**Background**

A regional vocational education authority runs courses in which trainees build a small unmanned aircraft and then learn to fly it. It buys by public tender for all its schools. It needs a radio-controlled training quadcopter with five-inch propellers, delivered as a kit. The craft is flown by sight, so no camera is included.

**Goals**

- Each propeller gives 11 N of thrust in bursts of 3 s, for the advanced lessons.
- One charge lasts 4 minutes of lesson flying.
- The battery is changed without tools.
- Damaged landing gear is changed in class with one hand key, without opening the electronics.
- Trainees finish the kit with hand tools, a soldering iron and ordinary adhesives.

**Constraints**

- 300 kits a year.
- At most 330 x 330 mm over the turning propellers, and 100 mm high.
- At most 500 g, ready to fly with its battery.
- It uses the schools' present batteries: four-cell lithium polymer, 14.8 V, 1,000 mAh, able to give 150 A. They are 71 mm long, 31 mm wide and 21 to 23 mm high, and weigh 125 g with leads. They have an XT60 plug and a JST XH balance lead.
- A nose-in at 5 m/s, stopped within 20 mm, must not throw the battery out. Nor may a 10 g knock from any other side.
- The landing gear survives a level landing at 10 g that is taken by one side alone.
- The battery and its holder stay at least 15 mm above a flat floor.
- The craft lands on hall floors and short grass, also with some forward speed.
- No motor lead lies exposed between the body and the motors.
- It is used in dry weather, at 0 to 40 °C.

---

## Loads behind the brief

I size for the full 500 g.

- Hover: 4.9 N / 4 = 1.23 N a rotor. The 11 N burst is nine times that.
- Nose-in: 5² / (2 x 0.02) = 625 m/s². The 125 g battery pushes forward with 78 N.
- Landing on one side: 0.5 kg x 98 m/s² = 49 N, or 24.5 N on each of two legs.
- Lesson flying: 0.8 Ah in 4 minutes is 12 A on average.

## Fitting four propellers into 330 mm

The propellers are 129 mm across. With motors 85 mm from the centre in x and y, neighbours stand 170 mm apart. The craft then covers 170 + 129 = 299 mm, and a lane of 41 mm stays open between the discs for the capacitor, the power plug and the leads. The guards, 75 mm from each rotor's axis, widen it to 170 + 150 = 320 mm.

| Choice | Taken | Alternative | Why it loses |
|---|---|---|---|
| Rotor layout | X | Plus | With guards, the same spacing spans 390 mm. Cut down to 330 mm, the discs overlap by 2 mm, and one propeller turns over the battery's way out |
| Battery | Under the frame | On top of the boards | It would stand 12 mm above the shaft tips and take the blow when the craft turns over |
| Landing gear | Two skids on legs from the middle | A post under each motor | Posts about 50 mm tall catch in grass, and every landing bends the arms |
| Frame | One printed piece | Flat plate with bolted parts | Leads lie open on flat arms, and the battery stop and socket bed become extra pieces |

The one-piece frame has its price: a broken arm means a new frame.

## Arms that carry their own leads

Each arm is 13.5 mm wide and 12.5 mm deep, with a keel below. A 4.6 mm round way takes three 1.6 mm leads, which bundle to about 3.5 mm. They enter under the bell and come out below the deck. Both bends have a 12 mm radius, so a draw cord pulls the leads through.

At full thrust the plain arm sees 11 N x 75 mm / 154 mm³ = 5.4 MPa. Printed ASA bears about 40 MPa along its layers.

## Holding the battery in a nose-in

The battery slides in from behind through a cage with a bay 32 x 24 mm, up to a wedge under the nose. The wedge laps the top front edge of a 22 mm battery by 4 mm, and of a 21 mm one by 3 mm. The battery's rounded corner takes 2.5 mm of this.

Two ribs, 3.5 x 6 mm, tie the wedge to the arms past the nose window. Each rib with its strip of deck sees 39 N x 16 mm / 61 mm³, about 10 MPa. The corners will see more, and the wedge itself is bent across its layers, where printed ASA is weaker.

Backwards, a foam pad holds the battery. Batteries 21 to 23 mm high squeeze its 8 mm by 1.5 to 3.5 mm. At 30 kPa for 25 %, its 29 x 20 mm flat presses a 21 mm battery with only about 13 N. A 10 g knock pulls with 12 N, so the hold isn't shown; if a pull test finds less, the foam must be stiffer.

## Landing on one skid

The feet stand 71 mm from the centre line. Each leg bears on a toe under the arm as far out as 38 mm, and its screw sits at 25 mm. The screw therefore pulls (71 - 38) / (38 - 25) = 2.5 times the foot's load, 62 N. At the toe's end the leg sees 24.5 N x 33 mm / 37 mm³ = 22 MPa; PA12 bears about 48.

On a hard floor the craft stands on the four leg eyes, with the rods 1.75 mm clear. In grass the rods carry it, and their upturned fronts slide.

## From 14.8 V to 11 N

The propeller needs 0.12 N m at 28,000 rpm for 11 N. A motor of 2,450 rpm a volt gives 3.9 mN m an ampere, so 32 A gives 0.125 N m. At that speed it uses 11.4 V of the 14.8 V, so no gearing is needed.

Four motors draw 128 A in a burst. While the speed controller is below 70 °C, the firmware allows this for 3 s and then holds them to 60 A. That is 15 A x 14.8 V = 222 W each. At the rated 0.07 N m the propeller takes only about 157 W from the shaft, so how long the motors bear this limit is to be tested.

Two 684 ball bearings carry each shaft. The 11 N pull passes through a washer and end screw into the lower one.

## Boards, heat and wiring

Two boards stand on soft grommets on a 30.5 mm square, the usual pattern for such boards. The speed controller is below and the flight controller above; an eight-wire harness joins them. The XT60 socket is glued into a keyed bed, so the frame takes the plugging force, not the solder.

The supply path has about 1.5 milliohms. At 12 A that gives 0.2 W. At 60 A it gives 5.4 W, and a whole charge spent that way would warm the uncooled board by an estimated 52 K, from 40 °C to 92 °C. A 128 A burst from a fresh battery would then add about 12 K (74 J, where 324 J gives 52 K) and pass the 95 °C to which the ASA frame keeps its shape.

The firmware therefore reads the board's temperature. It arms the motors and allows bursts only below 70 °C. From there it lowers the 60 A evenly, to 12 A at 80 °C and above, which is still twice what hover takes. A burst begun at 70 °C ends at 82 °C, and a whole charge at 12 A adds at most 10 K (65 J), so this path alone takes the board to about 92 °C. The power transistors' heat comes on top; it must be worked out, and the settings lowered to suit.

## Pieces and how they are made

At 300 kits the large plastic pieces are printed and need no mould. Propellers are the exception: their thin blades must come out smooth and alike.

| Piece | Material | Process | What it asks of the shape |
|---|---|---|---|
| Frame | ASA | Filament printing, top down, solid | Flat top; keels and round ways need no support |
| Battery cage | PETG | Filament printing, on end | Layers run round the battery |
| Legs, 2 + 2 mirrored | PA12 | Nylon powder printing | Free curve, equal strength round the eye |
| Guards, 4 | PA12 | Nylon powder printing | Lugs that fit the motor screws' pockets; rounded ends |
| Skids, 2 | Aluminium 6061-T6 | Bent rod, anodised | One bend, straight tail |
| Propellers, 2 + 2 mirrored | PC | Injection moulding | Edges 0.7 mm, cored hub, reamed bore |
| Motor bases, bell caps, 4 each | Aluminium 7075-T6 | Turned, then milled | Seats round one axis |
| Flux rings, 4 | Mild steel S235 | Turned from tube | Plain ring |
| Motor shafts, 4 | Stainless steel 420 | Turned, hardened, ground | Ground journal and seat |
| Two controllers | FR4 | Etched and soldered | Four 4 mm holes |

Stators, magnets, bearings, screws, inserts, receiver, connectors and foam are bought.

## Building and repair

1. The shop melts in the inserts and builds and balances the motors.
2. Trainees pull the leads through the arms and screw on the motors from below, with a guard under the two outer screws of each.
3. They glue in the socket, lay the speed controller over its cups and solder it. The flight controller follows.
4. The pad, receiver, cage and legs go on from below. The skids are pushed through the eyes and glued.
5. Motor directions are checked through a fused lead, before the propellers go on.

Two M3 screws free the legs and skid of one side.

## Check against the brief

- **11 N a rotor for 3 s:** not shown. The torque has 4 % to spare before the motor's own drag, and 3.4 V are left for all losses at 128 A. Both must be worked out, then the thrust tested on a stand with the guard, whose spokes cover 3 % of the disc.
- **4 minutes a charge:** to be tested. Hover should take about 6 A, half the allowed average.
- **Battery change without tools:** met; plug and battery are pulled out by hand.
- **Landing gear with one key:** met with a 2.5 mm key from below, the boards untouched, but only as a whole side, since the skid is glued to both legs.
- **Hand assembly:** met with hex keys, an 8 mm spanner, a soldering iron, epoxy, thread locker and tape.
- **Size:** met, 320 x 320 x 86 mm with the guards, of 330 x 330 x 100 mm.
- **Mass:** 486 g estimated, of which the guards and their longer screws take 36 g; to be weighed.
- **Schools' batteries:** met for heights of 21 to 23 mm, in a bay 32 mm wide and 24 mm high.
- **Nose-in and knocks:** to be tested, first with a 21 mm battery, which gives the wedge only 0.5 mm of flat face. If it slips under, the wedge must reach lower.
- **10 g on one side:** met when level, 22 MPa of PA12's 48. Tail first, one leg takes 79 N and breaks; to bear that, its 37 mm³ must grow to 55 mm³, and the thinner part further out in step.
- **15 mm clearance:** met, 16.5 mm under the cage. The balance plug, drawn hanging 8 mm above the floor, must be tucked up under the power leads.
- **Floor and grass:** to be tested.
- **Covered leads:** met along the arms, missed beside the deck: short loops stand out where the leads rise to the speed controller. They need a cover, which isn't in the model yet.
- **0 to 40 °C:** to be tested, with the firmware's temperature settings. By the sum above the board reaches about 92 °C even without the transistors' heat, so it may pass the frame's 95 °C until they are lowered. The settings cost lasting thrust: at 40 °C an uncooled board is held back after at most 35 s at 60 A, or after three bursts in a row, until it cools.
- **300 a year:** not costed; the two propeller moulds weigh most.

A weak spot that stays open: if both front motors hit a wall at 5 m/s, each arm sees 110 N x 75 mm / 172 mm³ = 48 MPa sideways, over ASA's 40, and may crack. The arm needs 206 mm³ there, or the authority must say whether a new frame after such a crash will do.

Two dangers that I don't accept:

- Bare propellers would strike whatever the craft brushes against. Each has a guard round its outer side, 8 mm off the blade tips. The guards take 10.5 of the 15.5 mm free on each side, and 36 of the 50 g. Pushed straight in, a lug bears about 48 MPa x 15.5 mm³ / 25 mm = 30 N at the rim; pushed up or down, with a lever of 64 mm, it bears only about 12 N. A harder hit may break the guard. A nose-in at 5 m/s puts 0.5 kg x 625 m/s² / 2 = 156 N on each front guard and breaks it, and the blades may then strike. The discs stay open above, below and towards the middle of the craft, where a hand can still reach the blades. Neither gap is closed: for such a nose-in the lug needs 156 N x 25 mm / 48 MPa = 81 mm³, and against hands the discs need a mesh, or the authority must be asked for a rule to keep clear. The hold in a bump and the loss of thrust and flying time are to be tested.
- The main supply has no fuse; pulling the plug isolates it. Each kit therefore holds a lead with an XT60 at each end and a 10 A blade fuse. It goes between battery and craft for the first power-up and after every repair, with the propellers off, so that a short circuit blows the fuse and starts no fire.

The two gaps in the guarding, and the tests of the guards and of the temperature limit, hold up the craft's release.

design.py (build123d, millimetres) builds the pieces and their assembly, and ends with product, the parts list, where each made piece names the folder of its shop programs. Its other words: bodies: what moves as one, the first standing still; joins: how the copies of a body hold; joints: a tree, each at 0 in the pose drawn; holds_by: the pair that keeps a setting, or hand, or load; stops: copies that meet at the end of a range; cables: drawn only; order: each copy with the way it comes from, and how far; show: about six seconds of the product at work; comes_out: pulls right out; yearly: how many are made in a year; spec: the ratings, loads, sizes and flows of such a product; drives: what moves each axis; balances: it walks, flies, swims or balances. Part 1 of 2:

FILE: design.py
"""Five-inch training quadcopter with skids. The nose points to -x, the craft's left side to -y."""
import math

from build123d import *

# Layout
MOTOR_AT = 85  # each rotor axis from the centre, along x and along y
ARM_R = MOTOR_AT * math.sqrt(2)
DECK_Z = 56  # top of the frame above the floor
STACK = 30.5  # standard square of a flight stack's M3 screws
LEG_AT = 25  # each leg screw from the centre, along x and along y
M3_CLEAR = 3.4
GRIP = 0.04
CORNERS = [(-1, 1), (1, 1), (1, -1), (-1, -1)]
ROTORS = ["front right", "rear right", "rear left", "front left"]
HANDS = [1, -1, 1, -1]  # 1 turns anticlockwise, seen from above
BLADE_ANGLES = [14, 28, 13.5, 13.5]

# Frame, measured down from its top face
ARM_TOP, ARM_W, ARM_BEVEL, ARM_H = 9.5, 13.5, 6.5, 12.5  # six-sided: flat top, widest line and its depth, keel
KEEL_W = 1.2  # the keel's ridge is two beads wide
PAD_W, PAD_T, PAD_TIP_R, PAD_LOBE_R = 21.6, 5, 3.5, 8
MOTOR_PCD = 16  # standard cross of a 22 or 23 size motor's four M3 holes
HEAD_BORE = 6.2
RELIEF_D, RELIEF_H = 7, 1  # under the shaft's end screw
FOOT_W, FOOT_END = 9, 30.5  # the keel is flat where the cage bears on it
BOSS_D, BOSS_EDGE = 7, 0.5  # round each leg's insert; it passes through the cage's ear and locates it
TOE_FROM, TOE_TO, TOE_INNER, TOE_OUTER = 31, 38, 23.5, 31.8  # outboard of the ear the leg bears on a toe under the arm
PEG_AT, PEG_D, PEG_H, PEG_PLAY = (28.6, 34), 2.4, 2, 0.2  # the leg's peg in that toe clocks it
DECK_T, DECK_W = 3, 38
NOSE_X, NOSE_W, NOSE_ROOT_X, NOSE_ROOT_W, NOSE_R = -45, 22, -25, 45, 6
NOSE_PIP_D = 4
WINDOW_X, WINDOW_L, WINDOW_W, WINDOW_R = -25.5, 14, 18.5, 2
AERIAL_AT, AERIAL_D = (-37.7, 12), 3.2
PIN_D, PINS = 1.2, [(-43.4, 0), (-39.7, 8.2), (-39.7, -8.2), (-26, 18.3), (-26, -18.3)]
STOP_T, STOP_TIP, STOP_TAPER, STOP_LAP = 5, 1.25, 7, 4  # the pack's stop under the nose, and how far it laps the pack
RIB_Y, RIB_W, RIB_H, RIB_END = 10, 3.5, 6, 2.5  # a rib on each side of the window ties the stop to the arms
RIB_KNEE = 5  # each rib braces the stop with a knee, which ends level with the bay's roof
TAIL_TOP, TAIL_X, TAIL_FOOT = 25, 28.2, 24  # the bevelled bar between the rear arms
INSERT_D, STACK_INSERT_L, LEG_INSERT_L = 4, 4, 5.7
STACK_HOLE, LEG_HOLE = 5.25, 6.6  # depths of the inserts' holes
WAY_D, WAY_Z, WAY_R = 4.6, -4, 12  # a smooth round way for three phase leads, over the leg's insert, and its two bends
ENTRY_AT, ENTRY_SLOPE = 105, 45  # the leads enter the arm's top under the bell
EXIT_AT, EXIT_TURN, EXIT_DIP, EXIT_L = 31, 40, 25, 17  # and leave its flank under the deck, short of the stack's insert
MOUTH_AT, MOUTH_D, LIP_AT = (25.5, 4, -6), 6.6, 106.5  # round mouths take the sharp lips off both openings

# Battery and cage
PACK_L, PACK_W, PACK_H, PACK_R, PACK_X = 71, 31, 22, 2.5, 2
PACK_PLAY, CAGE_T, CAGE_L = 0.5, 1.5, 52
FOAM_L, FOAM_W, FOAM_T, FOAM_X = 38, 20, 8, 4  # a soft pad under the frame presses on the pack through the cage's roof
FOAM_GAP, FOAM_SUNK = 2, 2  # room over the pack, and the pad's seat above the keel: packs 21 to 23 high squeeze it by 19 to 44 %
RAMP_L, RAMP_TIP = 9, 3  # its rear edge is bevelled and ends inside the roof, so the pack slides under it
BAY_W, BAY_H = PACK_W + 2 * PACK_PLAY, PACK_H + FOAM_GAP
CAGE_W, CAGE_H = BAY_W + 2 * CAGE_T, BAY_H + 2 * CAGE_T
CAGE_TOP = DECK_Z - ARM_H
CAGE_Z = CAGE_TOP - CAGE_H / 2
PACK_Z = CAGE_Z - FOAM_GAP / 2
EAR_W, CAGE_PLAY = 11, 0.15
EAR_PLAY = 0.4  # a hole and a slot in the rear ears locate the cage; the slot's ends and the front holes stand so far off their bosses
SIDE_HOLE_D, SIDE_PITCH, SIDE_COUNT, SIDE_ROWS = 5.5, 8.5, 5, 9
FLOOR_HOLE_D, FLOOR_HOLE_PITCH = 5.5, 23
VENT_L, VENT_W, VENT_PITCH, VENT_Y, VENT_COUNTS = 3.3, 5.4, 4.4, 4.8, (11, 8)
CABLE_EXIT = 13  # the pack's leads leave its rear corners, this far to each side

# Legs and skids
LEG_W, LEG_T, LEG_BORE_H, LEG_PLAY = 11, 4.8, 2.3, 0.3
LEG_TOP = CAGE_TOP - CAGE_T
LEG_BEND = 31  # the root is straight as far as this
EYE_X, EYE_Y, EYE_D, EYE_W = 36, 71, 8.5, 4
EYE_Z = EYE_D / 2
LEG_ROWS = [  # y and z of the blade's middle, its slope and thickness, x of its inner and outer edge
    (39, 38.6, 12, 4.5, 19.5, 30.5), (47.5, 35.6, 27, 4.1, 20.1, 30.6), (56, 29.7, 42, 3.7, 22.3, 31.6),
    (63, 21.8, 54, 3.4, 25.9, 33.4), (68, 14.2, 60, 3.2, 30.2, 35.7), (71.6, 7.2, 66, 3, 34.2, 37.8)]
SKID_D, SKID_TAIL, SKID_BEND_X, SKID_R, SKID_SWEEP, SKID_TIP, SKID_CHAMFER = 5, 80, -71, 22, 65, 5, 0.8
EYE_BORE = SKID_D + 0.3  # the gap takes the epoxy that keeps the skid from sliding and turning

# Motor: a 2305 outrunner with 12 teeth and 14 poles, measured up from its mounting face
BASE_D, BASE_T, LOBE_W, BASE_WAIST, BASE_R = 21.4, 3.2, 6, 13.4, 2.2
TUBE_D, TUBE_H, STEP_D, TUBE_BORE = 11, 12, 12.4, 8  # bearing tube and the step that the stator sits on
BEARING_ID, BEARING_OD, BEARING_W, INNER_RING_D = 4, 9, 4, 5.6  # 684ZZ
BEARING_Z, BEARING_SEAT, BEARING_EDGE = (2.8, TUBE_H - BEARING_W), BEARING_OD - 0.01, 0.15
STATOR_D, STATOR_H, STATOR_Z, TEETH = 23, 5, 4.8, 12
YOKE_D, TOOTH_W, SHOE_T, SLOT_W = 13.2, 1.8, 0.8, 1.2
COIL_ROWS = [(6.9, 3.4, 6.8), (10.3, 4.9, 7.6)]  # radius, width and height of a coil at each end
GLUE_GAP, AIR_GAP = 0.04, 0.2
BELL_D, RING_BORE, RING_Z, RING_H = 29, 27, 4.2, 7
POLES, MAGNET_ARC = 14, 20
COMB_H, COMB_PLAY = 1.5, 0.2  # teeth on the cap's spigot space the magnets, with so many degrees to each side
SPIGOT_D = RING_BORE - 0.02
SPIGOT_Z, RIM_Z, RIM_H = STATOR_Z + STATOR_H, RING_Z + RING_H, 0.6
BELL_BORE, CROWN_Z, CROWN_D = 24.6, 13, 17  # the cap's underside
SHOULDER_D, SHOULDER_Z, SEAT_D, CONE_Z, SEAT_Z = 26, 13, 11, 15.5, 16
SPOKES, SPOKE_W, SPOKE_FROM, SPOKE_TO, SPOKE_R = 12, 1.3, 6.4, 12, 1.1
SHAFT_D, SHAFT_TOP, THREAD_Z, THREAD_PITCH, TIP_CHAMFER = 5, 29.6, 21.5, 0.8, 0.5  # M5 propeller shaft
JOURNAL_D, PRESS_D, SHANK_D = BEARING_ID - 0.01, SHAFT_D + 0.02, SHAFT_D - 0.03
KNURL_D, KNURL_H = SHAFT_D + 0.1, 1.6  # a straight knurl under the ground seat keys the cap; drawn at its crests
COLLAR_D, COLLAR_Z, ABUTMENT_D = 7, 12.3, 5.4
END_FLOAT = 0.05
SHAFT_END = BEARING_Z[0] - END_FLOAT
END_SCREW_D, END_SCREW_L, END_TAP, END_DRILL, END_CORE = 2, 5, 5.5, 6.8, 1.6
WASHER_D, WASHER_BORE, WASHER_T = 5, 2.2, 0.3
LEAD_IN, RING_EDGE = 0.3, 0.2

# Propeller, 5 x 3.4 inch: 11 N of thrust for 0.12 N m at 28,000 rpm
HUB_D, HUB_H, HUB_DRAFT, HUB_BORE = 14.4, 6.8, 1, SHAFT_D  # the bore is reamed, and centres the propeller within 0.02
HUB_SQUEEZE = 0.04  # by which the tightened lock nut presses the hub
CORE_FROM, CORE_TO, CORE_H, CORE_RIB, CORE_COUNT = 4.1, 5.6, 4.6, 1.4, 6  # pockets under the hub
BLADES, BLADE_CAMBER = 3, 0.04
BLADE_LAND = 0.7  # edges and tip are thick enough to fill in the mould
BLADE_ROOT, BLADE_STEP, ROOT_R = 4.5, 7.7, 0.5
TIP_R, TIP_EDGES, TIP_RAKE, TIP_CORNERS = 64.5, (-2.7, 4.1), 1.6, (1.8, 3.2)
BLADE_ROWS = [  # at even steps from the root: trailing edge across and up, leading edge across and up, thickness
    (-4.4, 1.1, 4.2, 5.1, 2.2), (-6, 0.7, 5.9, 5.8, 1.9), (-7, 0.5, 7, 6.1, 1.7), (-7.1, 0.7, 7.4, 6.1, 1.5),
    (-6.5, 1.2, 7.2, 6, 1.4), (-5.6, 2, 6.6, 5.8, 1.3), (-4.5, 2.8, 5.7, 5.6, 1.3), (-3.4, 3.5, 4.6, 5.4, 1.3),
    (-2.3, 4.1, 3.3, 5.2, 1.3)]

# Guard round a propeller's outer side, measured up from the frame's top face
GUARD_GAP, GUARD_WALL, GUARD_Z, GUARD_H, GUARD_ARC = 8, 2.5, 12, 12, 140
GUARD_R = TIP_R + GUARD_GAP
GUARD_LUG_L, GUARD_LUG_W, GUARD_LUG_T = 8, HEAD_BORE - 0.4, 4  # each lug lies in the pocket of an outer motor screw
GUARD_SPOKE_W, GUARD_PLAY = 4, 0.3

# Board stack
BOARD_T, BOARD_HOLE = 1.6, 4
GROMMET_D = 6.5
ESC_GROMMET, FC_GROMMET = (2.5, 2), (6.2, 1.5)  # heights under and over the board
ESC_Z = DECK_Z + ESC_GROMMET[0]
ESC_TOP = ESC_Z + BOARD_T
FC_Z = ESC_TOP + ESC_GROMMET[1] + FC_GROMMET[0]
STACK_TOP = FC_Z + BOARD_T + FC_GROMMET[1]
FC_W, FC_R = 37, 3.2
ESC_L, ESC_R, ESC_W, ESC_WING_L, ESC_WING_R = 39, 4, 45, 31, 1
PHASE_PADS, PHASE_PAD_Y = (2.6, 7.8, 13), 20.6
SH_PITCH, SH_DEPTH, SH_H, SH_POCKET, SH_TONGUE_H, SH_GRIP = 1, 4.3, 2.9, 3, 1.9, 1.6  # JST SH, side entry
HARNESS_WAYS, SUPPLY_WAYS, SUPPLY_X = 8, 4, 7.7
FRONT_PADS, FRONT_PAD_PITCH, FC_PAD_AT = 12, 2.05, 16.9
RECEIVER, RECEIVER_X = (10, 15, 3), -21

# Power parts
XT_W, XT_H, XT_L, XT_CORNER, XT_PITCH, XT_PIN, XT_NOSE, XT_WALL = 15.6, 8.2, 16, 2.6, 7.2, 3.5, 7.5, 0.9  # XT60
XT_CUP_D, XT_CUP_L, XT_COLLAR, XT_COVER = 4.2, 4.5, 4.5, 11
XT_X, XT_Z, XT_SLOPE = 21, 58.2, 36  # the socket's back, and its slope down to the rear; the plug passes over the pack
XT_PANEL, XT_PANEL_X = (5.5, 10.5, 0.4), 1.5  # the sunk finger grip in each broad face
XT_PLAY = 0.1  # epoxy holds the socket in its keyed bed, so that the frame takes the plugging
CUP_SLOT_X, CUP_SLOT_W = 17.9, XT_CUP_D + 0.2  # each cup is soldered into a plated slot in the board's rear edge
CAN_D, CAN_L, CAN_X, CAN_Z, CAN_SLOPE = 12.5, 20, 35, 61.5, 6
CAN_PITCH, CAN_HOLE_X, CAN_HOLE_D, CAN_LEG_D, CAN_SLEEVE_D = 5, 13.5, 1.1, 0.8, 1.5
XH_PITCH, XH_WAYS, XH_L, XH_H, GUARD_L, GUARD_T = 2.5, 5, 7.5, 4.1, 14, 1  # JST XH balance plug
PHASE_D, POWER_D, BALANCE_D, SIGNAL_D, SOLDER_D = 1.6, 3.8, 1.3, 0.8, 2.4
FLAG_T, HARNESS_LABEL_L = 0.3, 6.5
SLEEVE_L, SLEEVE_T = 8, 0.3  # shrink sleeves, where the leads leave the pack

UP = (Align.CENTER, Align.CENTER, Align.MIN)
DOWN = (Align.CENTER, Align.CENTER, Align.MAX)
AHEAD = (Align.MIN, Align.CENTER, Align.CENTER)


def both_sides(half):
    """A closed outline from the half that lies on the positive side of its first coordinate."""
    return half + [(-u, v) for u, v in reversed(half) if u]


def turned(profile):
    """A solid of revolution about z from (radius, height) corners."""
    with BuildPart() as body:
        with BuildSketch(Plane.XZ):
            Polygon(*profile, align=None)
        revolve(axis=Axis.Z)
    return body.part


def arm():
    """One arm along x, with the pointed motor pad at its end."""
    ridge = (KEEL_W / 2, -ARM_H)
    keel_w = (KEEL_W + (ARM_W - KEEL_W) * (ARM_H - PAD_T) / (ARM_H - ARM_BEVEL)) / 2
    with BuildPart() as part:
        with BuildSketch() as pad:
            with Locations((ARM_R, 0)):
                Rectangle(PAD_W, PAD_W, rotation=45)
            fillet(pad.vertices().group_by(Axis.X)[1], PAD_LOBE_R)
            fillet(pad.vertices().sort_by(Axis.X)[-1], PAD_TIP_R)
        extrude(amount=-ARM_H)
        with BuildSketch(Plane.YZ):
            Polygon(*both_sides([ridge, (keel_w, -PAD_T), (PAD_W, -PAD_T), (PAD_W, 0)]), align=None)
        extrude(amount=ARM_R + PAD_W, mode=Mode.INTERSECT)
        with BuildSketch(Plane.YZ):
            Polygon(*both_sides([ridge, (ARM_W / 2, -ARM_BEVEL), (ARM_TOP / 2, 0)]), align=None)
        extrude(amount=ARM_R)
        with Locations((ARM_R, 0, 0)):
            Cylinder(RELIEF_D / 2, RELIEF_H, align=DOWN, mode=Mode.SUBTRACT)
            with PolarLocations(MOTOR_PCD / 2, 4, 45):
                Cylinder(M3_CLEAR / 2, ARM_H, align=DOWN, mode=Mode.SUBTRACT)
        with BuildSketch(Plane.XY.offset(-PAD_T)):  # the screws' heads lie in pockets that are open to the side
            with Locations((ARM_R, 0)), PolarLocations(MOTOR_PCD / 2, 4, 45):
                SlotCenterPoint((HEAD_BORE / 4, 0), (0, 0), HEAD_BORE)
        extrude(amount=-ARM_H, mode=Mode.SUBTRACT)
    return part.part


def keel_foot():
    """The flat underside of the crossing, which carries the cage."""
    with BuildPart() as part:
        for angle in (45, -45):
            with BuildSketch(Plane.YZ.rotated((0, 0, angle))):
                Polygon(*both_sides([(FOOT_W / 2, -ARM_H), (ARM_W / 2, -ARM_BEVEL)]), align=None)
            extrude(amount=2 * FOOT_END, both=True)
        Box(2 * FOOT_END, 2 * FOOT_END, ARM_H, align=DOWN, mode=Mode.INTERSECT)
    return part.part


def toe_outline(outer):
    """Where the rear right arm and its leg lie over each other, outboard of the cage's ear."""
    flank = ARM_W / math.sqrt(2) - LEG_PLAY
    return [(TOE_INNER, TOE_FROM), (outer, TOE_FROM), (outer, TOE_TO), (TOE_TO - flank, TOE_TO), (TOE_INNER, TOE_INNER + flank)]


def leg_seat():
    """Under the rear right arm: the boss that holds the leg's insert, and the toe that takes its leverage."""
    with BuildPart() as part:
        with Locations((LEG_AT, LEG_AT, LEG_TOP - DECK_Z)):
            Cylinder(BOSS_D / 2, CAGE_T, align=UP)
        chamfer(part.edges().group_by(Axis.Z)[0], BOSS_EDGE)
        with BuildSketch(Plane.XY.offset(-ARM_BEVEL)):
            Polygon(*toe_outline(TOE_OUTER), align=None)
        extrude(amount=LEG_TOP - DECK_Z + ARM_BEVEL)
    return part.part


def lead_path():
    """The middle of the leads' way in an arm along x: in at the top, straight along the arm, out at its flank."""
    entry, leave = Vector(ENTRY_AT, 0, WAY_Z), Vector(EXIT_AT, 0, WAY_Z)
    rising = Vector(1, 0, 0).rotate(Axis.Y, -ENTRY_SLOPE)
    outward = Vector(-1, 0, 0).rotate(Axis.Z, -EXIT_TURN).rotate(Axis.X, -EXIT_DIP)
    with BuildLine() as path:
        FilletPolyline(entry + rising * (BASE_T - WAY_Z) / rising.Z, entry, leave, leave + outward * EXIT_L, radius=WAY_R)
    return path.wire()


def lead_way():
    path = lead_path()
    with BuildPart() as part:
        with BuildSketch(Plane(path @ 0, z_dir=path % 0)):
            Circle(WAY_D / 2)
        sweep(path=path)
        with Locations(Plane(MOUTH_AT, z_dir=(0, 1, 0))):
            Cylinder(MOUTH_D / 2, ARM_W / 2 - MOUTH_AT[1] + LEAD_IN, align=UP)
        with Locations((LIP_AT, 0)):
            Cylinder(WAY_D / 2, WAY_D / 2, align=DOWN)
    return part.part


def pack_stop():
    """A wedge that hangs under the nose, in front of the pack's top edge, and the two ribs that carry it."""
    x, tip = PACK_X - PACK_L / 2, PACK_Z + PACK_H / 2 - STOP_LAP - DECK_Z
    front, back, low = x - RIB_END, x + WINDOW_L + RIB_END, -DECK_T - RIB_H
    with BuildPart() as part:
        with BuildSketch(Plane.XZ):
            Polygon((x, -DECK_T), (x - STOP_T, -DECK_T), (x - STOP_T, tip + STOP_TAPER), (x - STOP_TIP, tip), (x, tip), align=None)
        extrude(amount=WINDOW_W / 2, both=True)
        with BuildSketch(Plane.XZ):
            Polygon((back, -DECK_T), (front, -DECK_T), (front, low - RIB_KNEE), (x, low - RIB_KNEE), (x + RIB_KNEE, low), (back, low), align=None)
        extrude(amount=RIB_Y + RIB_W, both=True)
        with BuildSketch(Plane.XY.offset(-DECK_T)):
            with Locations((x, 0)):
                Rectangle(2 * WINDOW_L, 2 * RIB_Y, align=AHEAD[:2])
        extrude(amount=-RIB_H - RIB_KNEE, mode=Mode.SUBTRACT)
    return part.part


def socket_bed():
    """The room for the XT60 socket, open above: a floor, a shoulder at its back, and a key that takes it one way round only."""
    w, h = XT_W / 2 + XT_PLAY, XT_H / 2
    with BuildPart() as part:
        with BuildSketch(Plane.YZ):
            Polygon((w, -h), (w, XT_L), (-w, XT_L), (-w, XT_CORNER - h), (XT_CORNER - w, -h), align=None)
        extrude(amount=2 * XT_L)
    return part.part


def at_four_corners(shape):
    """A shape of the rear right corner, and its images at the other three."""
    return [shape, shape.mirror(Plane.XZ), shape.mirror(Plane.YZ), shape.rotate(Axis.Z, 180)]


def make_frame():
    ways, seats = at_four_corners(lead_way().rotate(Axis.Z, 45)), at_four_corners(leg_seat())
    one_arm, foot, stop, bed = arm(), keel_foot(), pack_stop(), socket_bed()
    with BuildPart() as frame:
        with PolarLocations(0, 4, 45):
            add(one_arm)
        add([foot, *seats])
        with BuildSketch() as deck:
            half = [(NOSE_W / 2, NOSE_X), (NOSE_ROOT_W / 2, NOSE_ROOT_X), (DECK_W / 2, -DECK_W / 2), (DECK_W / 2, DECK_W / 2)]
            Polygon(*[(x, y) for y, x in reversed(both_sides(half))], align=None)
            fillet(deck.vertices().group_by(Axis.X)[0], NOSE_R)
            with Locations(PINS[0]):
                Circle(NOSE_PIP_D / 2)
            with Locations((WINDOW_X, 0)):
                RectangleRounded(WINDOW_L, WINDOW_W, WINDOW_R, mode=Mode.SUBTRACT)
        extrude(amount=-DECK_T)
        with BuildPart():  # tail bar
            with BuildSketch(Plane.XZ):
                Polygon((0, 0), (0, -ARM_H), (TAIL_FOOT, -ARM_H), (TAIL_X, -ARM_BEVEL), (TAIL_TOP, 0), align=None)
            extrude(amount=TAIL_X, both=True)
            with BuildSketch():
                Polygon((0, 0), (TAIL_X, -TAIL_X), (TAIL_X, TAIL_X), align=None)
            extrude(amount=-ARM_H, mode=Mode.INTERSECT)
        add(stop)
        with Locations((FOAM_X, 0)):  # a solid hub, whose underside is the battery pad's seat
            Box(FOAM_L, FOAM_W, ARM_H - FOAM_SUNK, align=DOWN)
        with BuildSketch(Plane.XY.offset(-ARM_H)):  # the keels end square beside it
            Rectangle(FOAM_L + 2 * (FOAM_X + CAGE_PLAY), FOAM_W + 2 * CAGE_PLAY)
            Rectangle(ARM_W, DECK_W)
        extrude(amount=FOAM_SUNK, mode=Mode.SUBTRACT)
        with Locations(Pos(0, 0, -DECK_Z) * SOCKET_PLACE):
            add(bed, mode=Mode.SUBTRACT)
        add(ways, mode=Mode.SUBTRACT)
        with Locations(AERIAL_AT):
            Cylinder(AERIAL_D / 2, DECK_T, align=DOWN, mode=Mode.SUBTRACT)
        with Locations(*PINS):
            Cylinder(PIN_D / 2, DECK_T, align=DOWN, mode=Mode.SUBTRACT)
        with GridLocations(STACK, STACK, 2, 2):
            Cylinder(INSERT_D / 2, STACK_HOLE, align=DOWN, mode=Mode.SUBTRACT)
        with Locations((0, 0, LEG_TOP - DECK_Z)):
            with GridLocations(2 * LEG_AT, 2 * LEG_AT, 2, 2):
                Cylinder(INSERT_D / 2, LEG_HOLE, align=UP, mode=Mode.SUBTRACT)
            with GridLocations(2 * PEG_AT[0], 2 * PEG_AT[1], 2, 2):
                Cylinder((PEG_D + PEG_PLAY) / 2, PEG_H + 0.5, align=UP, mode=Mode.SUBTRACT)
    return frame.part


def make_cage():
    """A sleeve round the pack, about its own middle; its four ears lie between the legs and the frame, and a bar joins the rear two."""
    with BuildPart() as cage:
        Box(CAGE_L, CAGE_W, CAGE_H)
        Box(CAGE_L, BAY_W, BAY_H, mode=Mode.SUBTRACT)
        chamfer(cage.faces().sort_by(Axis.X)[-1].inner_wires()[0].edges().sort_by(Axis.Z)[:3], LEAD_IN)
        with BuildSketch(Plane.XY.offset(BAY_H / 2)):
            with GridLocations(2 * LEG_AT, 0, 2, 1):
                SlotCenterToCenter(2 * LEG_AT, EAR_W, rotation=90)
            with Locations((-LEG_AT, 0)):
                Rectangle(EAR_W, BAY_W, mode=Mode.SUBTRACT)
            with Locations((LEG_AT, LEG_AT)):
                Circle(BOSS_D / 2 + CAGE_PLAY, mode=Mode.SUBTRACT)
            with Locations((LEG_AT, -LEG_AT)):
                SlotOverall(BOSS_D + 2 * EAR_PLAY, BOSS_D + 2 * CAGE_PLAY, rotation=90, mode=Mode.SUBTRACT)
            with Locations((-LEG_AT, 0)), GridLocations(0, 2 * LEG_AT, 1, 2):
                Circle(BOSS_D / 2 + EAR_PLAY, mode=Mode.SUBTRACT)
        extrude(amount=CAGE_T)
        with Locations((FOAM_X, 0, BAY_H / 2)):  # window for the pad
            Box(FOAM_L + 2 * PACK_PLAY, FOAM_W + 2 * PACK_PLAY, CAGE_T, align=UP, mode=Mode.SUBTRACT)
        with BuildSketch(Plane.XZ):
            with GridLocations(SIDE_PITCH, SIDE_ROWS, SIDE_COUNT, 2):
                Circle(SIDE_HOLE_D / 2)
            with GridLocations(SIDE_PITCH, SIDE_ROWS, SIDE_COUNT - 1, 2):
                Circle(PIN_D / 2)
        extrude(amount=CAGE_W, both=True, mode=Mode.SUBTRACT)
        with BuildSketch(Plane.XY.offset(-BAY_H / 2)):
            with GridLocations(FLOOR_HOLE_PITCH, FLOOR_HOLE_PITCH, 2, 2):
                Circle(FLOOR_HOLE_D / 2)
            for side, count in zip((-1, 1), VENT_COUNTS):
                with Locations((0, side * VENT_Y)), GridLocations(VENT_PITCH, 0, count, 1):
                    RectangleRounded(VENT_L, VENT_W, 0.6)
        extrude(amount=-CAGE_T, mode=Mode.SUBTRACT)
    return cage.part


def make_battery_pad():
    with BuildPart() as pad:
        with BuildSketch(Plane.XZ):
            end = FOAM_L / 2
            Polygon((end, 0), (-end, 0), (-end, -FOAM_T), (end - RAMP_L, -FOAM_T), (end, -RAMP_TIP), align=None)
        extrude(amount=FOAM_W / 2, both=True)
    return pad.part


def leg_section(y, z, slope, thickness, inner, outer):
    way = (0, math.cos(math.radians(slope)), -math.sin(math.radians(slope)))
    return Plane(((inner + outer) / 2, y, z), x_dir=(1, 0, 0), z_dir=way), outer - inner, thickness


def make_leg():
    """The rear right leg, where it stands; turned half round it is the front left one."""
    root = (LEG_BEND, LEG_TOP - LEG_T / 2, 0, LEG_T, LEG_AT - LEG_W / 2, LEG_AT + LEG_W / 2)
    eye = Plane((EYE_X, EYE_Y, EYE_Z), x_dir=(0, 1, 0), z_dir=(1, 0, 0))
    with BuildPart() as leg:
        for row in [root, *LEG_ROWS]:
            plane, width, thickness = leg_section(*row)
            with BuildSketch(plane):
                Rectangle(width, thickness)
        loft()
        with Locations((LEG_AT, LEG_BEND, LEG_TOP)):  # the root ends at the cage's wall
            Box(LEG_W, LEG_BEND - CAGE_W / 2 - LEG_PLAY, LEG_T, align=(Align.CENTER, Align.MAX, Align.MAX))
        with BuildPart() as peg:
            with BuildSketch(Plane.XY.offset(LEG_TOP)):  # a level land under the frame's toe
                Polygon(*toe_outline(LEG_AT + LEG_W / 2 - LEG_PLAY), align=None)
            extrude(amount=-LEG_T / 2)
            with Locations((*PEG_AT, LEG_TOP)):
                Cylinder(PEG_D / 2, PEG_H, align=UP)
            chamfer(peg.edges().group_by(Axis.Z)[-1], LEAD_IN)
        with BuildPart() as ring:
            with Locations(eye):
                Cylinder(EYE_D / 2, EYE_W)
            chamfer(ring.edges().filter_by(GeomType.CIRCLE), LEAD_IN)
        with Locations(eye):
            Cylinder(EYE_BORE / 2, 2 * EYE_W, mode=Mode.SUBTRACT)
        with Locations(eye.offset(-EYE_W / 2), eye.offset(EYE_W / 2).reverse()):
            Cone(EYE_BORE / 2 + LEAD_IN, EYE_BORE / 2, LEAD_IN, align=UP, mode=Mode.SUBTRACT)
        with Locations(Plane((LEG_AT, LEG_AT, LEG_TOP - LEG_T), z_dir=(0, 0, -1))):
            CounterBoreHole(M3_CLEAR / 2, HEAD_BORE / 2, LEG_BORE_H, LEG_T)
    return leg.part


def make_leg_mirrored():
    leg = make_leg()
    with BuildPart() as other:
        add(leg.mirror(Plane.YZ))
    return other.part


def make_skid():
    with BuildPart() as skid:
        with BuildLine(Plane.XZ) as path:
            run = Line((SKID_TAIL, 0), (SKID_BEND_X, 0))
            bend = JernArc(run @ 1, run % 1, SKID_R, -SKID_SWEEP)
            Line(bend @ 1, bend @ 1 + (bend % 1) * SKID_TIP)
        with BuildSketch(Plane.YZ.offset(SKID_TAIL)):
            Circle(SKID_D / 2)
        sweep(path=path.wire())
        chamfer(skid.faces().filter_by(GeomType.PLANE).edges(), SKID_CHAMFER)
    return skid.part


def blade_lines(row):
    """Upper face, mean line and lower face of the blade at one radius, each from the trailing to the leading edge."""
    back_y, back_z, front_y, front_z, thickness = row
    lines = ([], [], [])
    for s, full in ((0, 0), (0.2, 0.55), (0.45, 0.9), (0.7, 1), (0.9, 0.65), (1, 0)):
        y = back_y + s * (front_y - back_y)
        z = back_z + s * (front_z - back_z) + 4 * s * (1 - s) * BLADE_CAMBER * (front_y - back_y)
        half = (BLADE_LAND + full * (thickness - BLADE_LAND)) / 2
        for line, side in zip(lines, (1, 0, -1)):
            line.append((y, z + side * half))
    return lines


def blade():
    with BuildPart() as part:
        for k, row in enumerate(BLADE_ROWS):
            upper, _, lower = blade_lines(row)
            with BuildSketch(Plane.YZ.offset(BLADE_ROOT + k * BLADE_STEP)):
                with BuildLine():
                    Spline(*lower)
                    Line(lower[-1], upper[-1])
                    Spline(*reversed(upper))
                    Line(upper[0], lower[0])
                make_face()
        loft()
        with BuildSketch() as plan:  # the raked, rounded tip
            Polygon((0, -HUB_D), (TIP_R, TIP_EDGES[0]), (TIP_R - TIP_RAKE, TIP_EDGES[1]), (0, HUB_D + 1), align=None)
            tip = plan.vertices().sort_by(Axis.X)[-2:].sort_by(Axis.Y)
            for corner, radius in zip(tip, TIP_CORNERS):
                fillet(plan.vertices().sort_by_distance(corner)[0], radius)
        extrude(amount=HUB_H, mode=Mode.INTERSECT)
    return part.part


def make_propeller_ccw():
    one_blade = blade()
    with BuildPart() as propeller:
        with BuildSketch():
            Circle(HUB_D / 2)
        extrude(amount=HUB_H, taper=HUB_DRAFT)
        with PolarLocations(0, BLADES):
            add(one_blade)
        wall = propeller.faces().filter_by(GeomType.CONE)
        fillet([edge for edge in wall.edges() if edge.geom_type not in (GeomType.CIRCLE, GeomType.LINE)], ROOT_R)
        with BuildSketch() as pockets:
            Circle(CORE_TO)
            Circle(CORE_FROM, mode=Mode.SUBTRACT)
            with PolarLocations(CORE_FROM, CORE_COUNT):
                Rectangle(CORE_TO, CORE_RIB, mode=Mode.SUBTRACT)
            fillet(pockets.vertices(), 0.5)
        extrude(amount=CORE_H, taper=HUB_DRAFT, mode=Mode.SUBTRACT)
        fillet(propeller.faces().filter_by(Plane.XY).filter_by_position(Axis.Z, CORE_H - 0.01, CORE_H + 0.01).edges(), 0.35)
        Cylinder(HUB_BORE / 2, HUB_H, align=UP, mode=Mode.SUBTRACT)
        chamfer(propeller.edges().filter_by(GeomType.CIRCLE).filter_by(lambda e: abs(e.radius - HUB_BORE / 2) < 0.01), LEAD_IN)
    return propeller.part


def make_propeller_cw():
    propeller = make_propeller_ccw()
    with BuildPart() as other:
        add(propeller.mirror(Plane.XZ))
    return other.part


def make_guard():
    """A band on two spokes, whose lugs are clamped under the motor pad by its two outer screws."""
    low, edge, outer = -PAD_T - GUARD_LUG_T, PAD_W / 2 + GUARD_PLAY, GUARD_R + GUARD_WALL
    with BuildPart() as spoke:
        with BuildSketch(Plane.XZ):
            Polygon((0, low), (edge, low), (outer, GUARD_Z + 1.5), (outer, GUARD_Z + 4.5), (edge, -1), (edge, -PAD_T), (0, -PAD_T), align=None)
        extrude(amount=GUARD_LUG_W, both=True)
        with BuildSketch(Plane.XY.offset(low)):
            with Locations(((MOTOR_PCD + GUARD_LUG_L) / 2, 0)):
                SlotCenterToCenter(GUARD_LUG_L, GUARD_LUG_W)
            with Locations((edge, 0)):
                Rectangle(GUARD_R + GUARD_WALL / 2 - edge, GUARD_SPOKE_W, align=AHEAD[:2])
        extrude(amount=GUARD_Z + GUARD_H - low, mode=Mode.INTERSECT)
        with Locations((MOTOR_PCD / 2, 0, low)):
            Cylinder(M3_CLEAR / 2, GUARD_LUG_T, align=UP, mode=Mode.SUBTRACT)
    with BuildPart() as guard:
        with BuildSketch(Plane.XY.offset(GUARD_Z)):  # the band is open towards the craft's middle, and its ends are round
            with BuildLine():
                outside = CenterArc((0, 0), outer, -GUARD_ARC / 2, GUARD_ARC)
                inside = CenterArc((0, 0), GUARD_R, -GUARD_ARC / 2, GUARD_ARC)
                for end in (0, 1):
                    tip = (outside @ end + inside @ end) * 0.5 + (outside % end) * ((end - 0.5) * GUARD_WALL)
                    ThreePointArc(outside @ end, tip, inside @ end)
            make_face()
        extrude(amount=GUARD_H)
        with PolarLocations(0, 2, -45, 180):
            add(spoke.part)
    return guard.part


def base_outline():
    """Four lobes for the screws; the leads leave between two of them."""
    with BuildSketch() as outline:
        with PolarLocations(0, 2, 45, 180):
            Rectangle(BASE_D + 3, LOBE_W)
        Circle(BASE_WAIST / 2)
        fillet(outline.vertices().filter_by(lambda v: math.hypot(v.X, v.Y) < BASE_D / 2), BASE_R)
    return outline.sketch


def make_motor_base():
    seat, bore, tube = BEARING_SEAT / 2, TUBE_BORE / 2, (TUBE_D - GLUE_GAP) / 2
    lower, upper = BEARING_Z[0] + BEARING_W, BEARING_Z[1]
    blank = turned([
        (seat + LEAD_IN, 0), (BASE_D / 2, 0), (BASE_D / 2, BASE_T), (STEP_D / 2, BASE_T), (STEP_D / 2, STATOR_Z),
        (tube, STATOR_Z), (tube, TUBE_H - LEAD_IN), (tube - LEAD_IN, TUBE_H), (seat + LEAD_IN, TUBE_H),
        (seat, TUBE_H - LEAD_IN), (seat, upper), (bore, upper), (bore, lower), (seat, lower), (seat, LEAD_IN)])
    outline = base_outline()
    with BuildPart() as base:
        add(blank)
        extrude(outline, amount=TUBE_H, dir=(0, 0, 1), mode=Mode.INTERSECT)
        with PolarLocations(MOTOR_PCD / 2, 4, 45):
            Cylinder(1.5, BASE_T, align=UP, mode=Mode.SUBTRACT)  # M3
    return base.part


def make_stator_core():
    with BuildPart() as core:
        with BuildSketch():
            Circle(STATOR_D / 2)
            Circle(STATOR_D / 2 - SHOE_T, mode=Mode.SUBTRACT)
            with PolarLocations(STATOR_D / 2, TEETH, 180 / TEETH):
                Rectangle(4 * SHOE_T, SLOT_W, mode=Mode.SUBTRACT)
            with PolarLocations(0, TEETH // 2, 0, 180):
                Rectangle(STATOR_D - SHOE_T, TOOTH_W)
            Circle(YOKE_D / 2)
            Circle(TUBE_D / 2, mode=Mode.SUBTRACT)
        extrude(amount=STATOR_H)
    return core.part


def make_winding():
    """Twelve coils about the middle of the stack, and the wires that link them underneath."""
    with BuildPart() as coil:
        for r, width, height in COIL_ROWS:
            with BuildSketch(Plane.YZ.offset(r)):
                RectangleRounded(width, height, 0.4 * width)
        loft()
        Box(STATOR_D, TOOTH_W, STATOR_H, mode=Mode.SUBTRACT)
    link_r, link_z = COIL_ROWS[0][0] + 1, -STATOR_H / 2 - 0.4
    with BuildPart() as winding:
        with PolarLocations(0, TEETH):
            add(coil.part)
        with BuildSketch(Plane.XY.offset(link_z)):
            Circle(link_r + 0.3)
            Circle(link_r - 0.3, mode=Mode.SUBTRACT)
        extrude(amount=-0.4)
    return winding.part


def make_bearing_inner():
    with BuildPart() as ring:
        Cylinder(INNER_RING_D / 2, BEARING_W, align=UP)
        Hole(BEARING_ID / 2)
        chamfer(ring.edges().filter_by(GeomType.CIRCLE).group_by(SortBy.RADIUS)[0], BEARING_EDGE)
    return ring.part


def make_bearing_outer():
    """The outer ring with its two shields."""
    gap, rim, outside, sunk = INNER_RING_D / 2 + 0.05, 3.8, BEARING_OD / 2, 0.3
    half = [(gap, sunk), (rim, sunk), (rim, 0), (outside - BEARING_EDGE, 0), (outside, BEARING_EDGE)]
    return turned(half + [(r, BEARING_W - z) for r, z in reversed(half)])


def bell_windows():
    with BuildSketch() as windows:
        Circle(SPOKE_TO)
        Circle(SPOKE_FROM, mode=Mode.SUBTRACT)
        with PolarLocations(0, SPOKES // 2, 180 / SPOKES, 180):
            Rectangle(BELL_D, SPOKE_W, mode=Mode.SUBTRACT)
        fillet(windows.vertices(), SPOKE_R)
    return windows.sketch


def make_bell_cap():
    bore, spigot, tips = SHAFT_D / 2, SPIGOT_D / 2, SPIGOT_Z - COMB_H
    blank = turned([
        (bore + LEAD_IN, CROWN_Z), (CROWN_D / 2, CROWN_Z), (BELL_BORE / 2, RIM_Z), (BELL_BORE / 2, tips),
        (spigot - LEAD_IN, tips), (spigot, tips + LEAD_IN), (spigot, RIM_Z), (BELL_D / 2, RIM_Z),
        (BELL_D / 2, RIM_Z + RIM_H), (SHOULDER_D / 2, SHOULDER_Z), (SEAT_D / 2, CONE_Z), (SEAT_D / 2, SEAT_Z),
        (bore, SEAT_Z), (bore, CROWN_Z + LEAD_IN)])
    windows = bell_windows()
    with BuildPart() as cap:
        add(blank)
        extrude(windows, amount=SEAT_Z, dir=(0, 0, 1), mode=Mode.SUBTRACT)
        with BuildSketch():  # a pocket for each magnet, between two teeth
            with PolarLocations(0, POLES):
                Polygon((0, 0), *[(BELL_D, side * BELL_D * math.tan(math.radians(MAGNET_ARC / 2 + COMB_PLAY))) for side in (-1, 1)], align=None)
            Circle(SPOKE_FROM, mode=Mode.SUBTRACT)
        extrude(amount=SPIGOT_Z, mode=Mode.SUBTRACT)
    return cap.part


def make_flux_ring():
    with BuildPart() as ring:
        Cylinder(BELL_D / 2, RING_H, align=UP)
        Hole(RING_BORE / 2)
        chamfer(ring.edges().filter_by(GeomType.CIRCLE), RING_EDGE)
    return ring.part


def make_magnet():
    inner, outer = STATOR_D / 2 + AIR_GAP, (RING_BORE - GLUE_GAP) / 2
    with BuildPart() as magnet:
        with BuildSketch(Plane.XZ.rotated((0, 0, -MAGNET_ARC / 2))):
            with Locations((inner, 0)):
                Rectangle(outer - inner, STATOR_H, align=Align.MIN)
        revolve(axis=Axis.Z, revolution_arc=MAGNET_ARC)
    return magnet.part


def make_shaft():
    journal, tap = JOURNAL_D / 2, END_SCREW_D / 2
    return turned([
        (tap, SHAFT_END), (journal - LEAD_IN, SHAFT_END), (journal, SHAFT_END + LEAD_IN), (journal, TUBE_H),
        (ABUTMENT_D / 2, TUBE_H), (ABUTMENT_D / 2, COLLAR_Z), (COLLAR_D / 2, COLLAR_Z), (COLLAR_D / 2, CROWN_Z),
        (KNURL_D / 2, CROWN_Z), (KNURL_D / 2, CROWN_Z + KNURL_H), (PRESS_D / 2, CROWN_Z + KNURL_H),
        (PRESS_D / 2, SEAT_Z - LEAD_IN), (SHANK_D / 2, SEAT_Z),
        (SHANK_D / 2, SHAFT_TOP - TIP_CHAMFER), (SHANK_D / 2 - TIP_CHAMFER, SHAFT_TOP), (0, SHAFT_TOP),
        (0, SHAFT_END + END_DRILL + 0.5), (END_CORE / 2, SHAFT_END + END_DRILL), (END_CORE / 2, SHAFT_END + END_TAP),
        (tap, SHAFT_END + END_TAP)])


def speed_controller_outline():
    with BuildSketch() as outline:
        RectangleRounded(ESC_L, ESC_L, ESC_R)
        RectangleRounded(ESC_WING_L, ESC_W, ESC_WING_R)
        fillet(outline.vertices().filter_by(lambda v: abs(abs(v.Y) - ESC_L / 2) < 0.01), ESC_WING_R)
    return outline.sketch


def flight_controller_outline():
    with BuildSketch() as outline:
        RectangleRounded(FC_W, FC_W, FC_R)
    return outline.sketch


def make_speed_controller():
    outline = speed_controller_outline()
    with BuildPart() as board:
        extrude(outline, amount=BOARD_T, dir=(0, 0, 1))
        with GridLocations(STACK, STACK, 2, 2):
            Hole(BOARD_HOLE / 2)
        with Locations((CAN_HOLE_X, 0)), GridLocations(0, CAN_PITCH, 1, 2):
            Hole(CAN_HOLE_D / 2)
        with BuildSketch():
            with Locations((ESC_L / 2, 0)), GridLocations(0, XT_PITCH, 1, 2):
                SlotCenterToCenter(ESC_L - 2 * CUP_SLOT_X, CUP_SLOT_W)
        extrude(amount=BOARD_T, mode=Mode.SUBTRACT)
    return board.part


def make_flight_controller():
    outline = flight_controller_outline()
    with BuildPart() as board:
        extrude(outline, amount=BOARD_T, dir=(0, 0, 1))
        with GridLocations(STACK, STACK, 2, 2):
            Hole(BOARD_HOLE / 2)
    return board.part


def grommet(under, over):
    """An M3 soft mount whose neck fills a board's 4 mm hole; z = 0 is the board's underside."""
    with BuildPart() as part:
        with Locations((0, 0, -under)):
            Cylinder(GROMMET_D / 2, under + BOARD_T + over, align=UP)
        fillet(part.edges().filter_by(GeomType.CIRCLE), 0.5)
        with BuildSketch():
            Circle(GROMMET_D)
            Circle(BOARD_HOLE / 2, mode=Mode.SUBTRACT)
        extrude(amount=BOARD_T, mode=Mode.SUBTRACT)
        Hole(1.5)
    return part.part


def make_lower_grommet():
    return grommet(*ESC_GROMMET)


def make_upper_grommet():
    return grommet(*FC_GROMMET)


def sh_socket(ways):
    """A JST SH socket standing on z = 0, its mouth at x = 0 and facing +x."""
    with BuildPart() as part:
        Box(SH_DEPTH, (ways + 2) * SH_PITCH, SH_H, align=(Align.MAX, Align.CENTER, Align.MIN))
        with Locations((0, 0, SH_H / 2)):
            Box(2 * SH_POCKET, (ways + 1) * SH_PITCH, SH_TONGUE_H, mode=Mode.SUBTRACT)
    return part.part


def sh_plug(ways):
    with BuildPart() as part:
        with Locations((-SH_POCKET, 0, SH_H / 2)):
            Box(SH_POCKET, (ways + 1) * SH_PITCH + GRIP, SH_TONGUE_H, align=AHEAD)
        with Locations((0, 0, SH_H / 2)):
            Box(SH_GRIP, (ways + 1) * SH_PITCH, SH_H - 0.3, align=AHEAD)
            with Locations((SH_GRIP / 2, 0, 0)):
                Box(SH_GRIP / 2, (ways + 3) * SH_PITCH, SH_TONGUE_H, align=AHEAD)  # finger ears
    return part.part


def make_harness_socket():
    return sh_socket(HARNESS_WAYS)


def make_harness_plug():
    return sh_plug(HARNESS_WAYS)


def make_supply_socket():
    return sh_socket(SUPPLY_WAYS)


def make_supply_plug():
    return sh_plug(SUPPLY_WAYS)


def xt_section(inset=0.0):
    """The keyed outline of an XT60, with two corners cut off on its minus side."""
    w, h = XT_W / 2 - inset, XT_H / 2 - inset
    cut = XT_CORNER - 0.6 * inset
    with BuildSketch(Plane.YZ) as section:
        Polygon((w, -h), (w, h), (cut - w, h), (-w, h - cut), (-w, cut - h), (cut - w, -h), align=None)
        fillet(section.vertices(), 0.5)
    return section.sketch


def make_xt60_socket():
    """The shroud along +x from its back."""
    outside, inside = xt_section(), xt_section(XT_WALL).moved(Pos(XT_L - XT_NOSE, 0, 0))
    with BuildPart() as shroud:
        extrude(outside, amount=XT_L, dir=(1, 0, 0))
        extrude(inside, amount=XT_NOSE, dir=(1, 0, 0), mode=Mode.SUBTRACT)
        with BuildSketch(Plane.YZ):
            with GridLocations(XT_PITCH, 0, 2, 1):
                Circle(XT_PIN / 2)
        extrude(amount=XT_L, mode=Mode.SUBTRACT)
        with Locations(*[(XT_PANEL_X, XT_CORNER / 2, side * (XT_H - XT_PANEL[2]) / 2) for side in (-1, 1)]):
            Box(*XT_PANEL, align=AHEAD, mode=Mode.SUBTRACT)
    return shroud.part


def make_xt60_pin():
    """A pin with its solder cup, which is drawn filled."""
    with BuildPart() as pin:
        with BuildSketch(Plane.YZ):
            Circle(XT_CUP_D / 2)
        extrude(amount=-XT_CUP_L)
        with BuildSketch(Plane.YZ):
            Circle(XT_PIN / 2)
        extrude(amount=XT_L - 1)
        fillet(pin.edges().sort_by(Axis.X)[-1], 1)
    return pin.part

def make_xt60_plug():
    """The pack's plug along +x, from the face that its cover meets."""
    collar, nose = xt_section(), xt_section(XT_WALL + 0.05)
    with BuildPart() as plug:
        extrude(collar, amount=XT_COLLAR, dir=(1, 0, 0))
        extrude(nose, amount=XT_COLLAR + XT_NOSE, dir=(1, 0, 0))
        with BuildSketch(Plane.YZ):
            RectangleRounded(XT_W + 1.2, XT_H + 0.8, 1.5)  # finger rim
        extrude(amount=1.5)
        with Locations(*[(2, XT_CORNER / 2, side * (XT_H - XT_PANEL[2]) / 2) for side in (-1, 1)]):
            Box(XT_COLLAR - 2.5, *XT_PANEL[1:], align=AHEAD, mode=Mode.SUBTRACT)
        with BuildSketch(Plane.YZ.offset(XT_COLLAR)):
            with GridLocations(XT_PITCH, 0, 2, 1):
                Circle(XT_PIN / 2)
            with GridLocations(0, XT_H - 2 * XT_WALL, 1, 2):
                Rectangle(1.2, 1.6)
        extrude(amount=XT_NOSE, mode=Mode.SUBTRACT)
    return plug.part


def make_xt60_cover():
    with BuildPart() as cover:
        with BuildSketch(Plane.YZ):
            RectangleRounded(XT_W - 0.6, XT_H, 2.5)
        with BuildSketch(Plane.YZ.offset(-XT_COVER)):
            RectangleRounded(XT_W - 2.6, XT_H - 1.4, 2.5)
        loft()
        with BuildSketch(Plane.YZ.offset(-1)):
            SlotCenterToCenter(POWER_D + 0.2, POWER_D + 0.4)
        extrude(amount=-XT_COVER, mode=Mode.SUBTRACT)
    return cover.part


def make_capacitor():
    """The can and its two sleeved legs, where they stand on the speed controller's top face."""
    can = Plane(Pos(CAN_X, 0, CAN_Z - ESC_TOP) * Rot(0, 90 + CAN_SLOPE, 0))
    arch = [(CAN_X + 1, CAN_Z - ESC_TOP), (XT_X + 3, 3.8), (CAN_HOLE_X, 4.2), (CAN_HOLE_X, 0)]
    with BuildPart() as capacitor:
        with Locations(can):
            Cylinder(CAN_D / 2, CAN_L, align=UP)
            fillet(capacitor.edges().filter_by(GeomType.CIRCLE), 0.9)
            with Locations((0, 0, 2.6)):
                Torus(CAN_D / 2 + 0.4, 0.9, mode=Mode.SUBTRACT)  # crimp
            with Locations((0, 0, CAN_L)):
                Cylinder(CAN_D / 2 - 1.5, 0.2, align=DOWN, mode=Mode.SUBTRACT)
        for y in (-CAN_PITCH / 2, CAN_PITCH / 2):
            with BuildLine() as leg:
                FilletPolyline(*[(x, y, z) for x, z in reversed(arch)], radius=2)
            with BuildSketch(Plane.XY):
                with Locations((CAN_HOLE_X, y)):
                    Circle(CAN_SLEEVE_D / 2)
            sweep(path=leg.wire())
            with Locations((CAN_HOLE_X, y)):
                Cylinder(CAN_LEG_D / 2, BOARD_T + 0.4, align=DOWN)
    return capacitor.part


def make_battery():
    with BuildPart() as pack:
        Box(PACK_L, PACK_W, PACK_H)
        fillet(pack.edges(), PACK_R)
        with BuildSketch(Plane.YZ.offset(-PACK_L / 2), Plane.YZ.offset(PACK_L / 2 - 0.3)):  # the wrap leaves the end pads bare
            RectangleRounded(PACK_W - 7, PACK_H - 7, 6)
        extrude(amount=0.3, mode=Mode.SUBTRACT)
        for side in (-1, 1):  # the wrap is drawn out round the leads
            with BuildSketch(Plane.YZ.offset(PACK_L / 2 - PACK_R - 1)):
                with Locations((side * (CABLE_EXIT - 4), 0)):
                    Ellipse(6, PACK_H / 2 - 2)
            with BuildSketch(Plane.YZ.offset(PACK_L / 2 + 3)):
                with Locations((side * CABLE_EXIT, 0)):
                    Ellipse(2.4, 4.6)
            loft()
    return pack.part


def make_balance_plug():
    with BuildPart() as plug:
        Box(XH_L, XH_WAYS * XH_PITCH + 0.6, XH_H, align=AHEAD)
        with Locations((XH_L, 0, 0)), GridLocations(0, XH_PITCH, 1, XH_WAYS):
            Box(XH_L, 1.2, 1.2, mode=Mode.SUBTRACT)
        with Locations((XH_L / 2, 0, XH_H / 2)), GridLocations(0, (XH_WAYS - 1) * XH_PITCH, 1, 2):
            Box(XH_L / 2, 0.8, 1.2, align=AHEAD)  # keys
    return plug.part


def make_balance_guard():
    width = XH_WAYS * XH_PITCH + 0.6
    with BuildPart() as guard:
        with Locations((2 - GUARD_L, 0, 0)):
            Box(GUARD_L, width + 2 * GUARD_T, XH_H + 2 * GUARD_T, align=AHEAD)
            Box(2.5, width + 4 * GUARD_T, XH_H + 2 * GUARD_T, align=AHEAD)
            fillet(guard.edges().filter_by(Axis.X), 0.8)
            with Locations((GUARD_L / 2, 0, 0)):
                with GridLocations(2, 0, 3, 1):
                    Box(0.8, width - 4, XH_H + 2 * GUARD_T + 0.8)  # finger ribs
                with Locations((1, width / 2 + GUARD_T, 0)), GridLocations(6, 0, 2, 1):
                    Box(3, 2 * GUARD_T, XH_H - 1)  # the catches that shut its two halves
            Box(GUARD_L, width - 2, BALANCE_D + 1, align=AHEAD, mode=Mode.SUBTRACT)
        Box(XH_L, width, XH_H, align=AHEAD, mode=Mode.SUBTRACT)
    return guard.part


def flag(length, width, bore, corner):
    """A label wrapped round leads that run along x; its flag stands out along +y."""
    with BuildPart() as part:
        with BuildSketch() as leaf:
            Rectangle(width, length, align=(Align.CENTER, Align.MIN))
            chamfer(leaf.vertices().group_by(Axis.Y)[-1], corner)
        extrude(amount=FLAG_T / 2, both=True)
        Cylinder(bore / 2 + FLAG_T, width, rotation=(0, 90, 0))
        Cylinder(bore / 2, width, rotation=(0, 90, 0), mode=Mode.SUBTRACT)
    return part.part


def make_battery_tag():
    return flag(26, 9, 3.4 * BALANCE_D, 2.5)


def make_lead_label():
    return flag(9, 16, 3.2 * SIGNAL_D, 1)


def make_harness_label():
    """Wrapped round the flat harness, which runs along x."""
    bore_w, bore_h = HARNESS_WAYS * SH_PITCH + 0.2, SIGNAL_D + 0.2
    with BuildPart() as label:
        with BuildSketch(Plane.YZ):
            SlotOverall(bore_w + 2 * FLAG_T, bore_h + 2 * FLAG_T)
            Rectangle(WINDOW_W / 2 - 0.5, FLAG_T, align=(Align.MAX, Align.CENTER))
            SlotOverall(bore_w, bore_h, mode=Mode.SUBTRACT)
        extrude(amount=HARNESS_LABEL_L / 2, both=True)
    return label.part


def make_receiver():
    length, width, height = RECEIVER
    with BuildPart() as receiver:
        Box(length, width, height, align=UP)
        fillet(receiver.edges().filter_by(Axis.Y), 1)
        with Locations((2, 3, height)):
            Box(3, 3, 3, align=UP)  # ceramic aerial
    return receiver.part


def cap_screw(d, length, head_d, key):
    """ISO 4762"""
    with BuildPart() as screw:
        Cylinder(head_d / 2, d, align=UP)
        Cylinder(d / 2, length, align=DOWN)
        chamfer(screw.edges().group_by(Axis.Z)[-1] + screw.edges().group_by(Axis.Z)[0], d / 10)
        with BuildSketch(Plane.XY.offset(d)):
            RegularPolygon(key / 2, 6, major_radius=False)
        extrude(amount=-0.55 * d, mode=Mode.SUBTRACT)
    return screw.part


def make_stack_screw():
    return cap_screw(3, 20, 5.5, 2.5)


def make_leg_screw():
    return cap_screw(3, 8, 5.5, 2.5)


def make_end_screw():
    return cap_screw(END_SCREW_D, END_SCREW_L, 3.8, 1.5)


def button_screw(length):
    """ISO 7380 M3"""
    with BuildPart() as screw:
        with BuildSketch(Plane.XZ):
            with BuildLine():
                Polyline((1.2, 1.65), (0, 1.65), (0, -length), (1.15, -length), (1.5, 0.35 - length), (1.5, 0), (2.85, 0), (2.85, 0.25))
                RadiusArc((2.85, 0.25), (1.2, 1.65), -3.2)
            make_face()
        revolve(axis=Axis.Z)
        with BuildSketch(Plane.XY.offset(1.65)):
            RegularPolygon(1, 6, major_radius=False)
        extrude(amount=-1.1, mode=Mode.SUBTRACT)
    return screw.part


def make_motor_screw():
    return button_screw(8)


def make_guard_screw():
    """Longer than the motor screw by the guard's lug."""
    return button_screw(8 + GUARD_LUG_T)


def make_propeller_nut():
    """ISO 7040 M5"""
    blank = turned([(2.5, 0), (4, 0), (4.7, 0.5), (4.7, 4.2), (4, 4.7), (3.75, 4.7), (3.75, 5.6), (3.2, 6.2), (2.5, 6.2)])
    with BuildPart() as nut:
        add(blank)
        with BuildSketch():
            RegularPolygon(4, 6, major_radius=False)
        extrude(amount=6.2, mode=Mode.INTERSECT)
    return nut.part


def heat_set_insert(length):
    with BuildPart() as insert:
        Cylinder(INSERT_D / 2, length, align=DOWN)
        Hole(1.5)
    return insert.part


def make_stack_insert():
    return heat_set_insert(STACK_INSERT_L)


def make_leg_insert():
    return heat_set_insert(LEG_INSERT_L)


def make_washer():
    with BuildPart() as washer:
        Cylinder(WASHER_D / 2, WASHER_T, align=UP)
        Hole(WASHER_BORE / 2)
    return washer.part


# Places
FLIP = Rot(180, 0, 0)
MOTORS = [Location((sx * MOTOR_AT, sy * MOTOR_AT, DECK_Z), (0, 0, math.degrees(math.atan2(sy, sx)))) for sx, sy in CORNERS]
BELLS = [Location((sx * MOTOR_AT, sy * MOTOR_AT, DECK_Z), (0, 0, angle)) for (sx, sy), angle in zip(CORNERS, BLADE_ANGLES)]
STACKS = [Pos(sx * STACK / 2, sy * STACK / 2) for sx, sy in CORNERS]
ROOTS = [Pos(sx * LEG_AT, sy * LEG_AT) for sx, sy in CORNERS]
SOCKET_PLACE = Pos(XT_X, 0, XT_Z) * Rot(0, XT_SLOPE, 0)
HARNESS_PLACES = [Pos(-ESC_L / 2, 0, ESC_TOP) * Rot(0, 0, 180), Pos(-FC_W / 2, 0, FC_Z) * Rot(0, 0, 180) * FLIP]
SUPPLY_PLACE = Pos(SUPPLY_X, -FC_W / 2, FC_Z) * Rot(0, 0, -90) * FLIP
PLUG_PLACE = Pos(79, -23.5, 29.5) * Rot(0, 0, -78) * Rot(-20, 0, 0)
BALANCE_PLACE = Pos(74, -9.5, 14.5) * Rot(0, 0, 22) * Rot(0, 36, 0)
TAG_PLACE = Pos(54, -14.5, 26) * Rot(0, 0, 180) * Rot(0, -16, 0)
LABEL_PLACE = Pos(-10, -22, 29) * Rot(0, 0, 180) * Rot(90, 0, 0)
HARNESS_LABEL_PLACE = Pos(-27.2, 0, 60.2) * Rot(0, 0, 180) * Rot(0, 55, 0)

if __name__ == "__main__":
    frame, cage, leg, leg_mirrored, skid = make_frame(), make_cage(), make_leg(), make_leg_mirrored(), make_skid()
    motor_base, stator_core, winding = make_motor_base(), make_stator_core(), make_winding()
    bearing_inner, bearing_outer = make_bearing_inner(), make_bearing_outer()
    bell_cap, flux_ring, magnet, shaft = make_bell_cap(), make_flux_ring(), make_magnet(), make_shaft()
    propeller_ccw, propeller_cw, propeller_nut = make_propeller_ccw(), make_propeller_cw(), make_propeller_nut()
    speed_controller, flight_controller, receiver = make_speed_controller(), make_flight_controller(), make_receiver()
    lower_grommet, upper_grommet = make_lower_grommet(), make_upper_grommet()
    harness_socket, harness_plug = make_harness_socket(), make_harness_plug()
    supply_socket, supply_plug = make_supply_socket(), make_supply_plug()
    xt60_socket, xt60_pin, xt60_plug, xt60_cover = make_xt60_socket(), make_xt60_pin(), make_xt60_plug(), make_xt60_cover()
    capacitor, battery, balance_plug, balance_guard = make_capacitor(), make_battery(), make_balance_plug(), make_balance_guard()
    battery_tag, lead_label, harness_label = make_battery_tag(), make_lead_label(), make_harness_label()
    stack_screw, leg_screw, motor_screw, end_screw = make_stack_screw(), make_leg_screw(), make_motor_screw(), make_end_screw()
    stack_insert, leg_insert, washer, battery_pad = make_stack_insert(), make_leg_insert(), make_washer(), make_battery_pad()
    guard, guard_screw = make_guard(), make_guard_screw()
    assembly = Compound(children=[
        Location((0, 0, DECK_Z)) * frame,  # Frame-1
        Location((0, 0, CAGE_Z)) * cage,  # Battery cage-1
        Location((FOAM_X, 0, CAGE_TOP + FOAM_SUNK)) * battery_pad,  # Battery pad-1
        *[Rot(0, 0, angle) * leg for angle in (0, 180)],  # Leg
        *[Rot(0, 0, angle) * leg_mirrored for angle in (0, 180)],  # Mirrored leg
        *[Pos(0, side * EYE_Y, EYE_Z) * skid for side in (1, -1)],  # Skid
        *[place * Pos(0, 0, DECK_Z) * stack_insert for place in STACKS],  # Stack insert
        *[place * Pos(0, 0, LEG_TOP) * FLIP * leg_insert for place in ROOTS],  # Leg insert
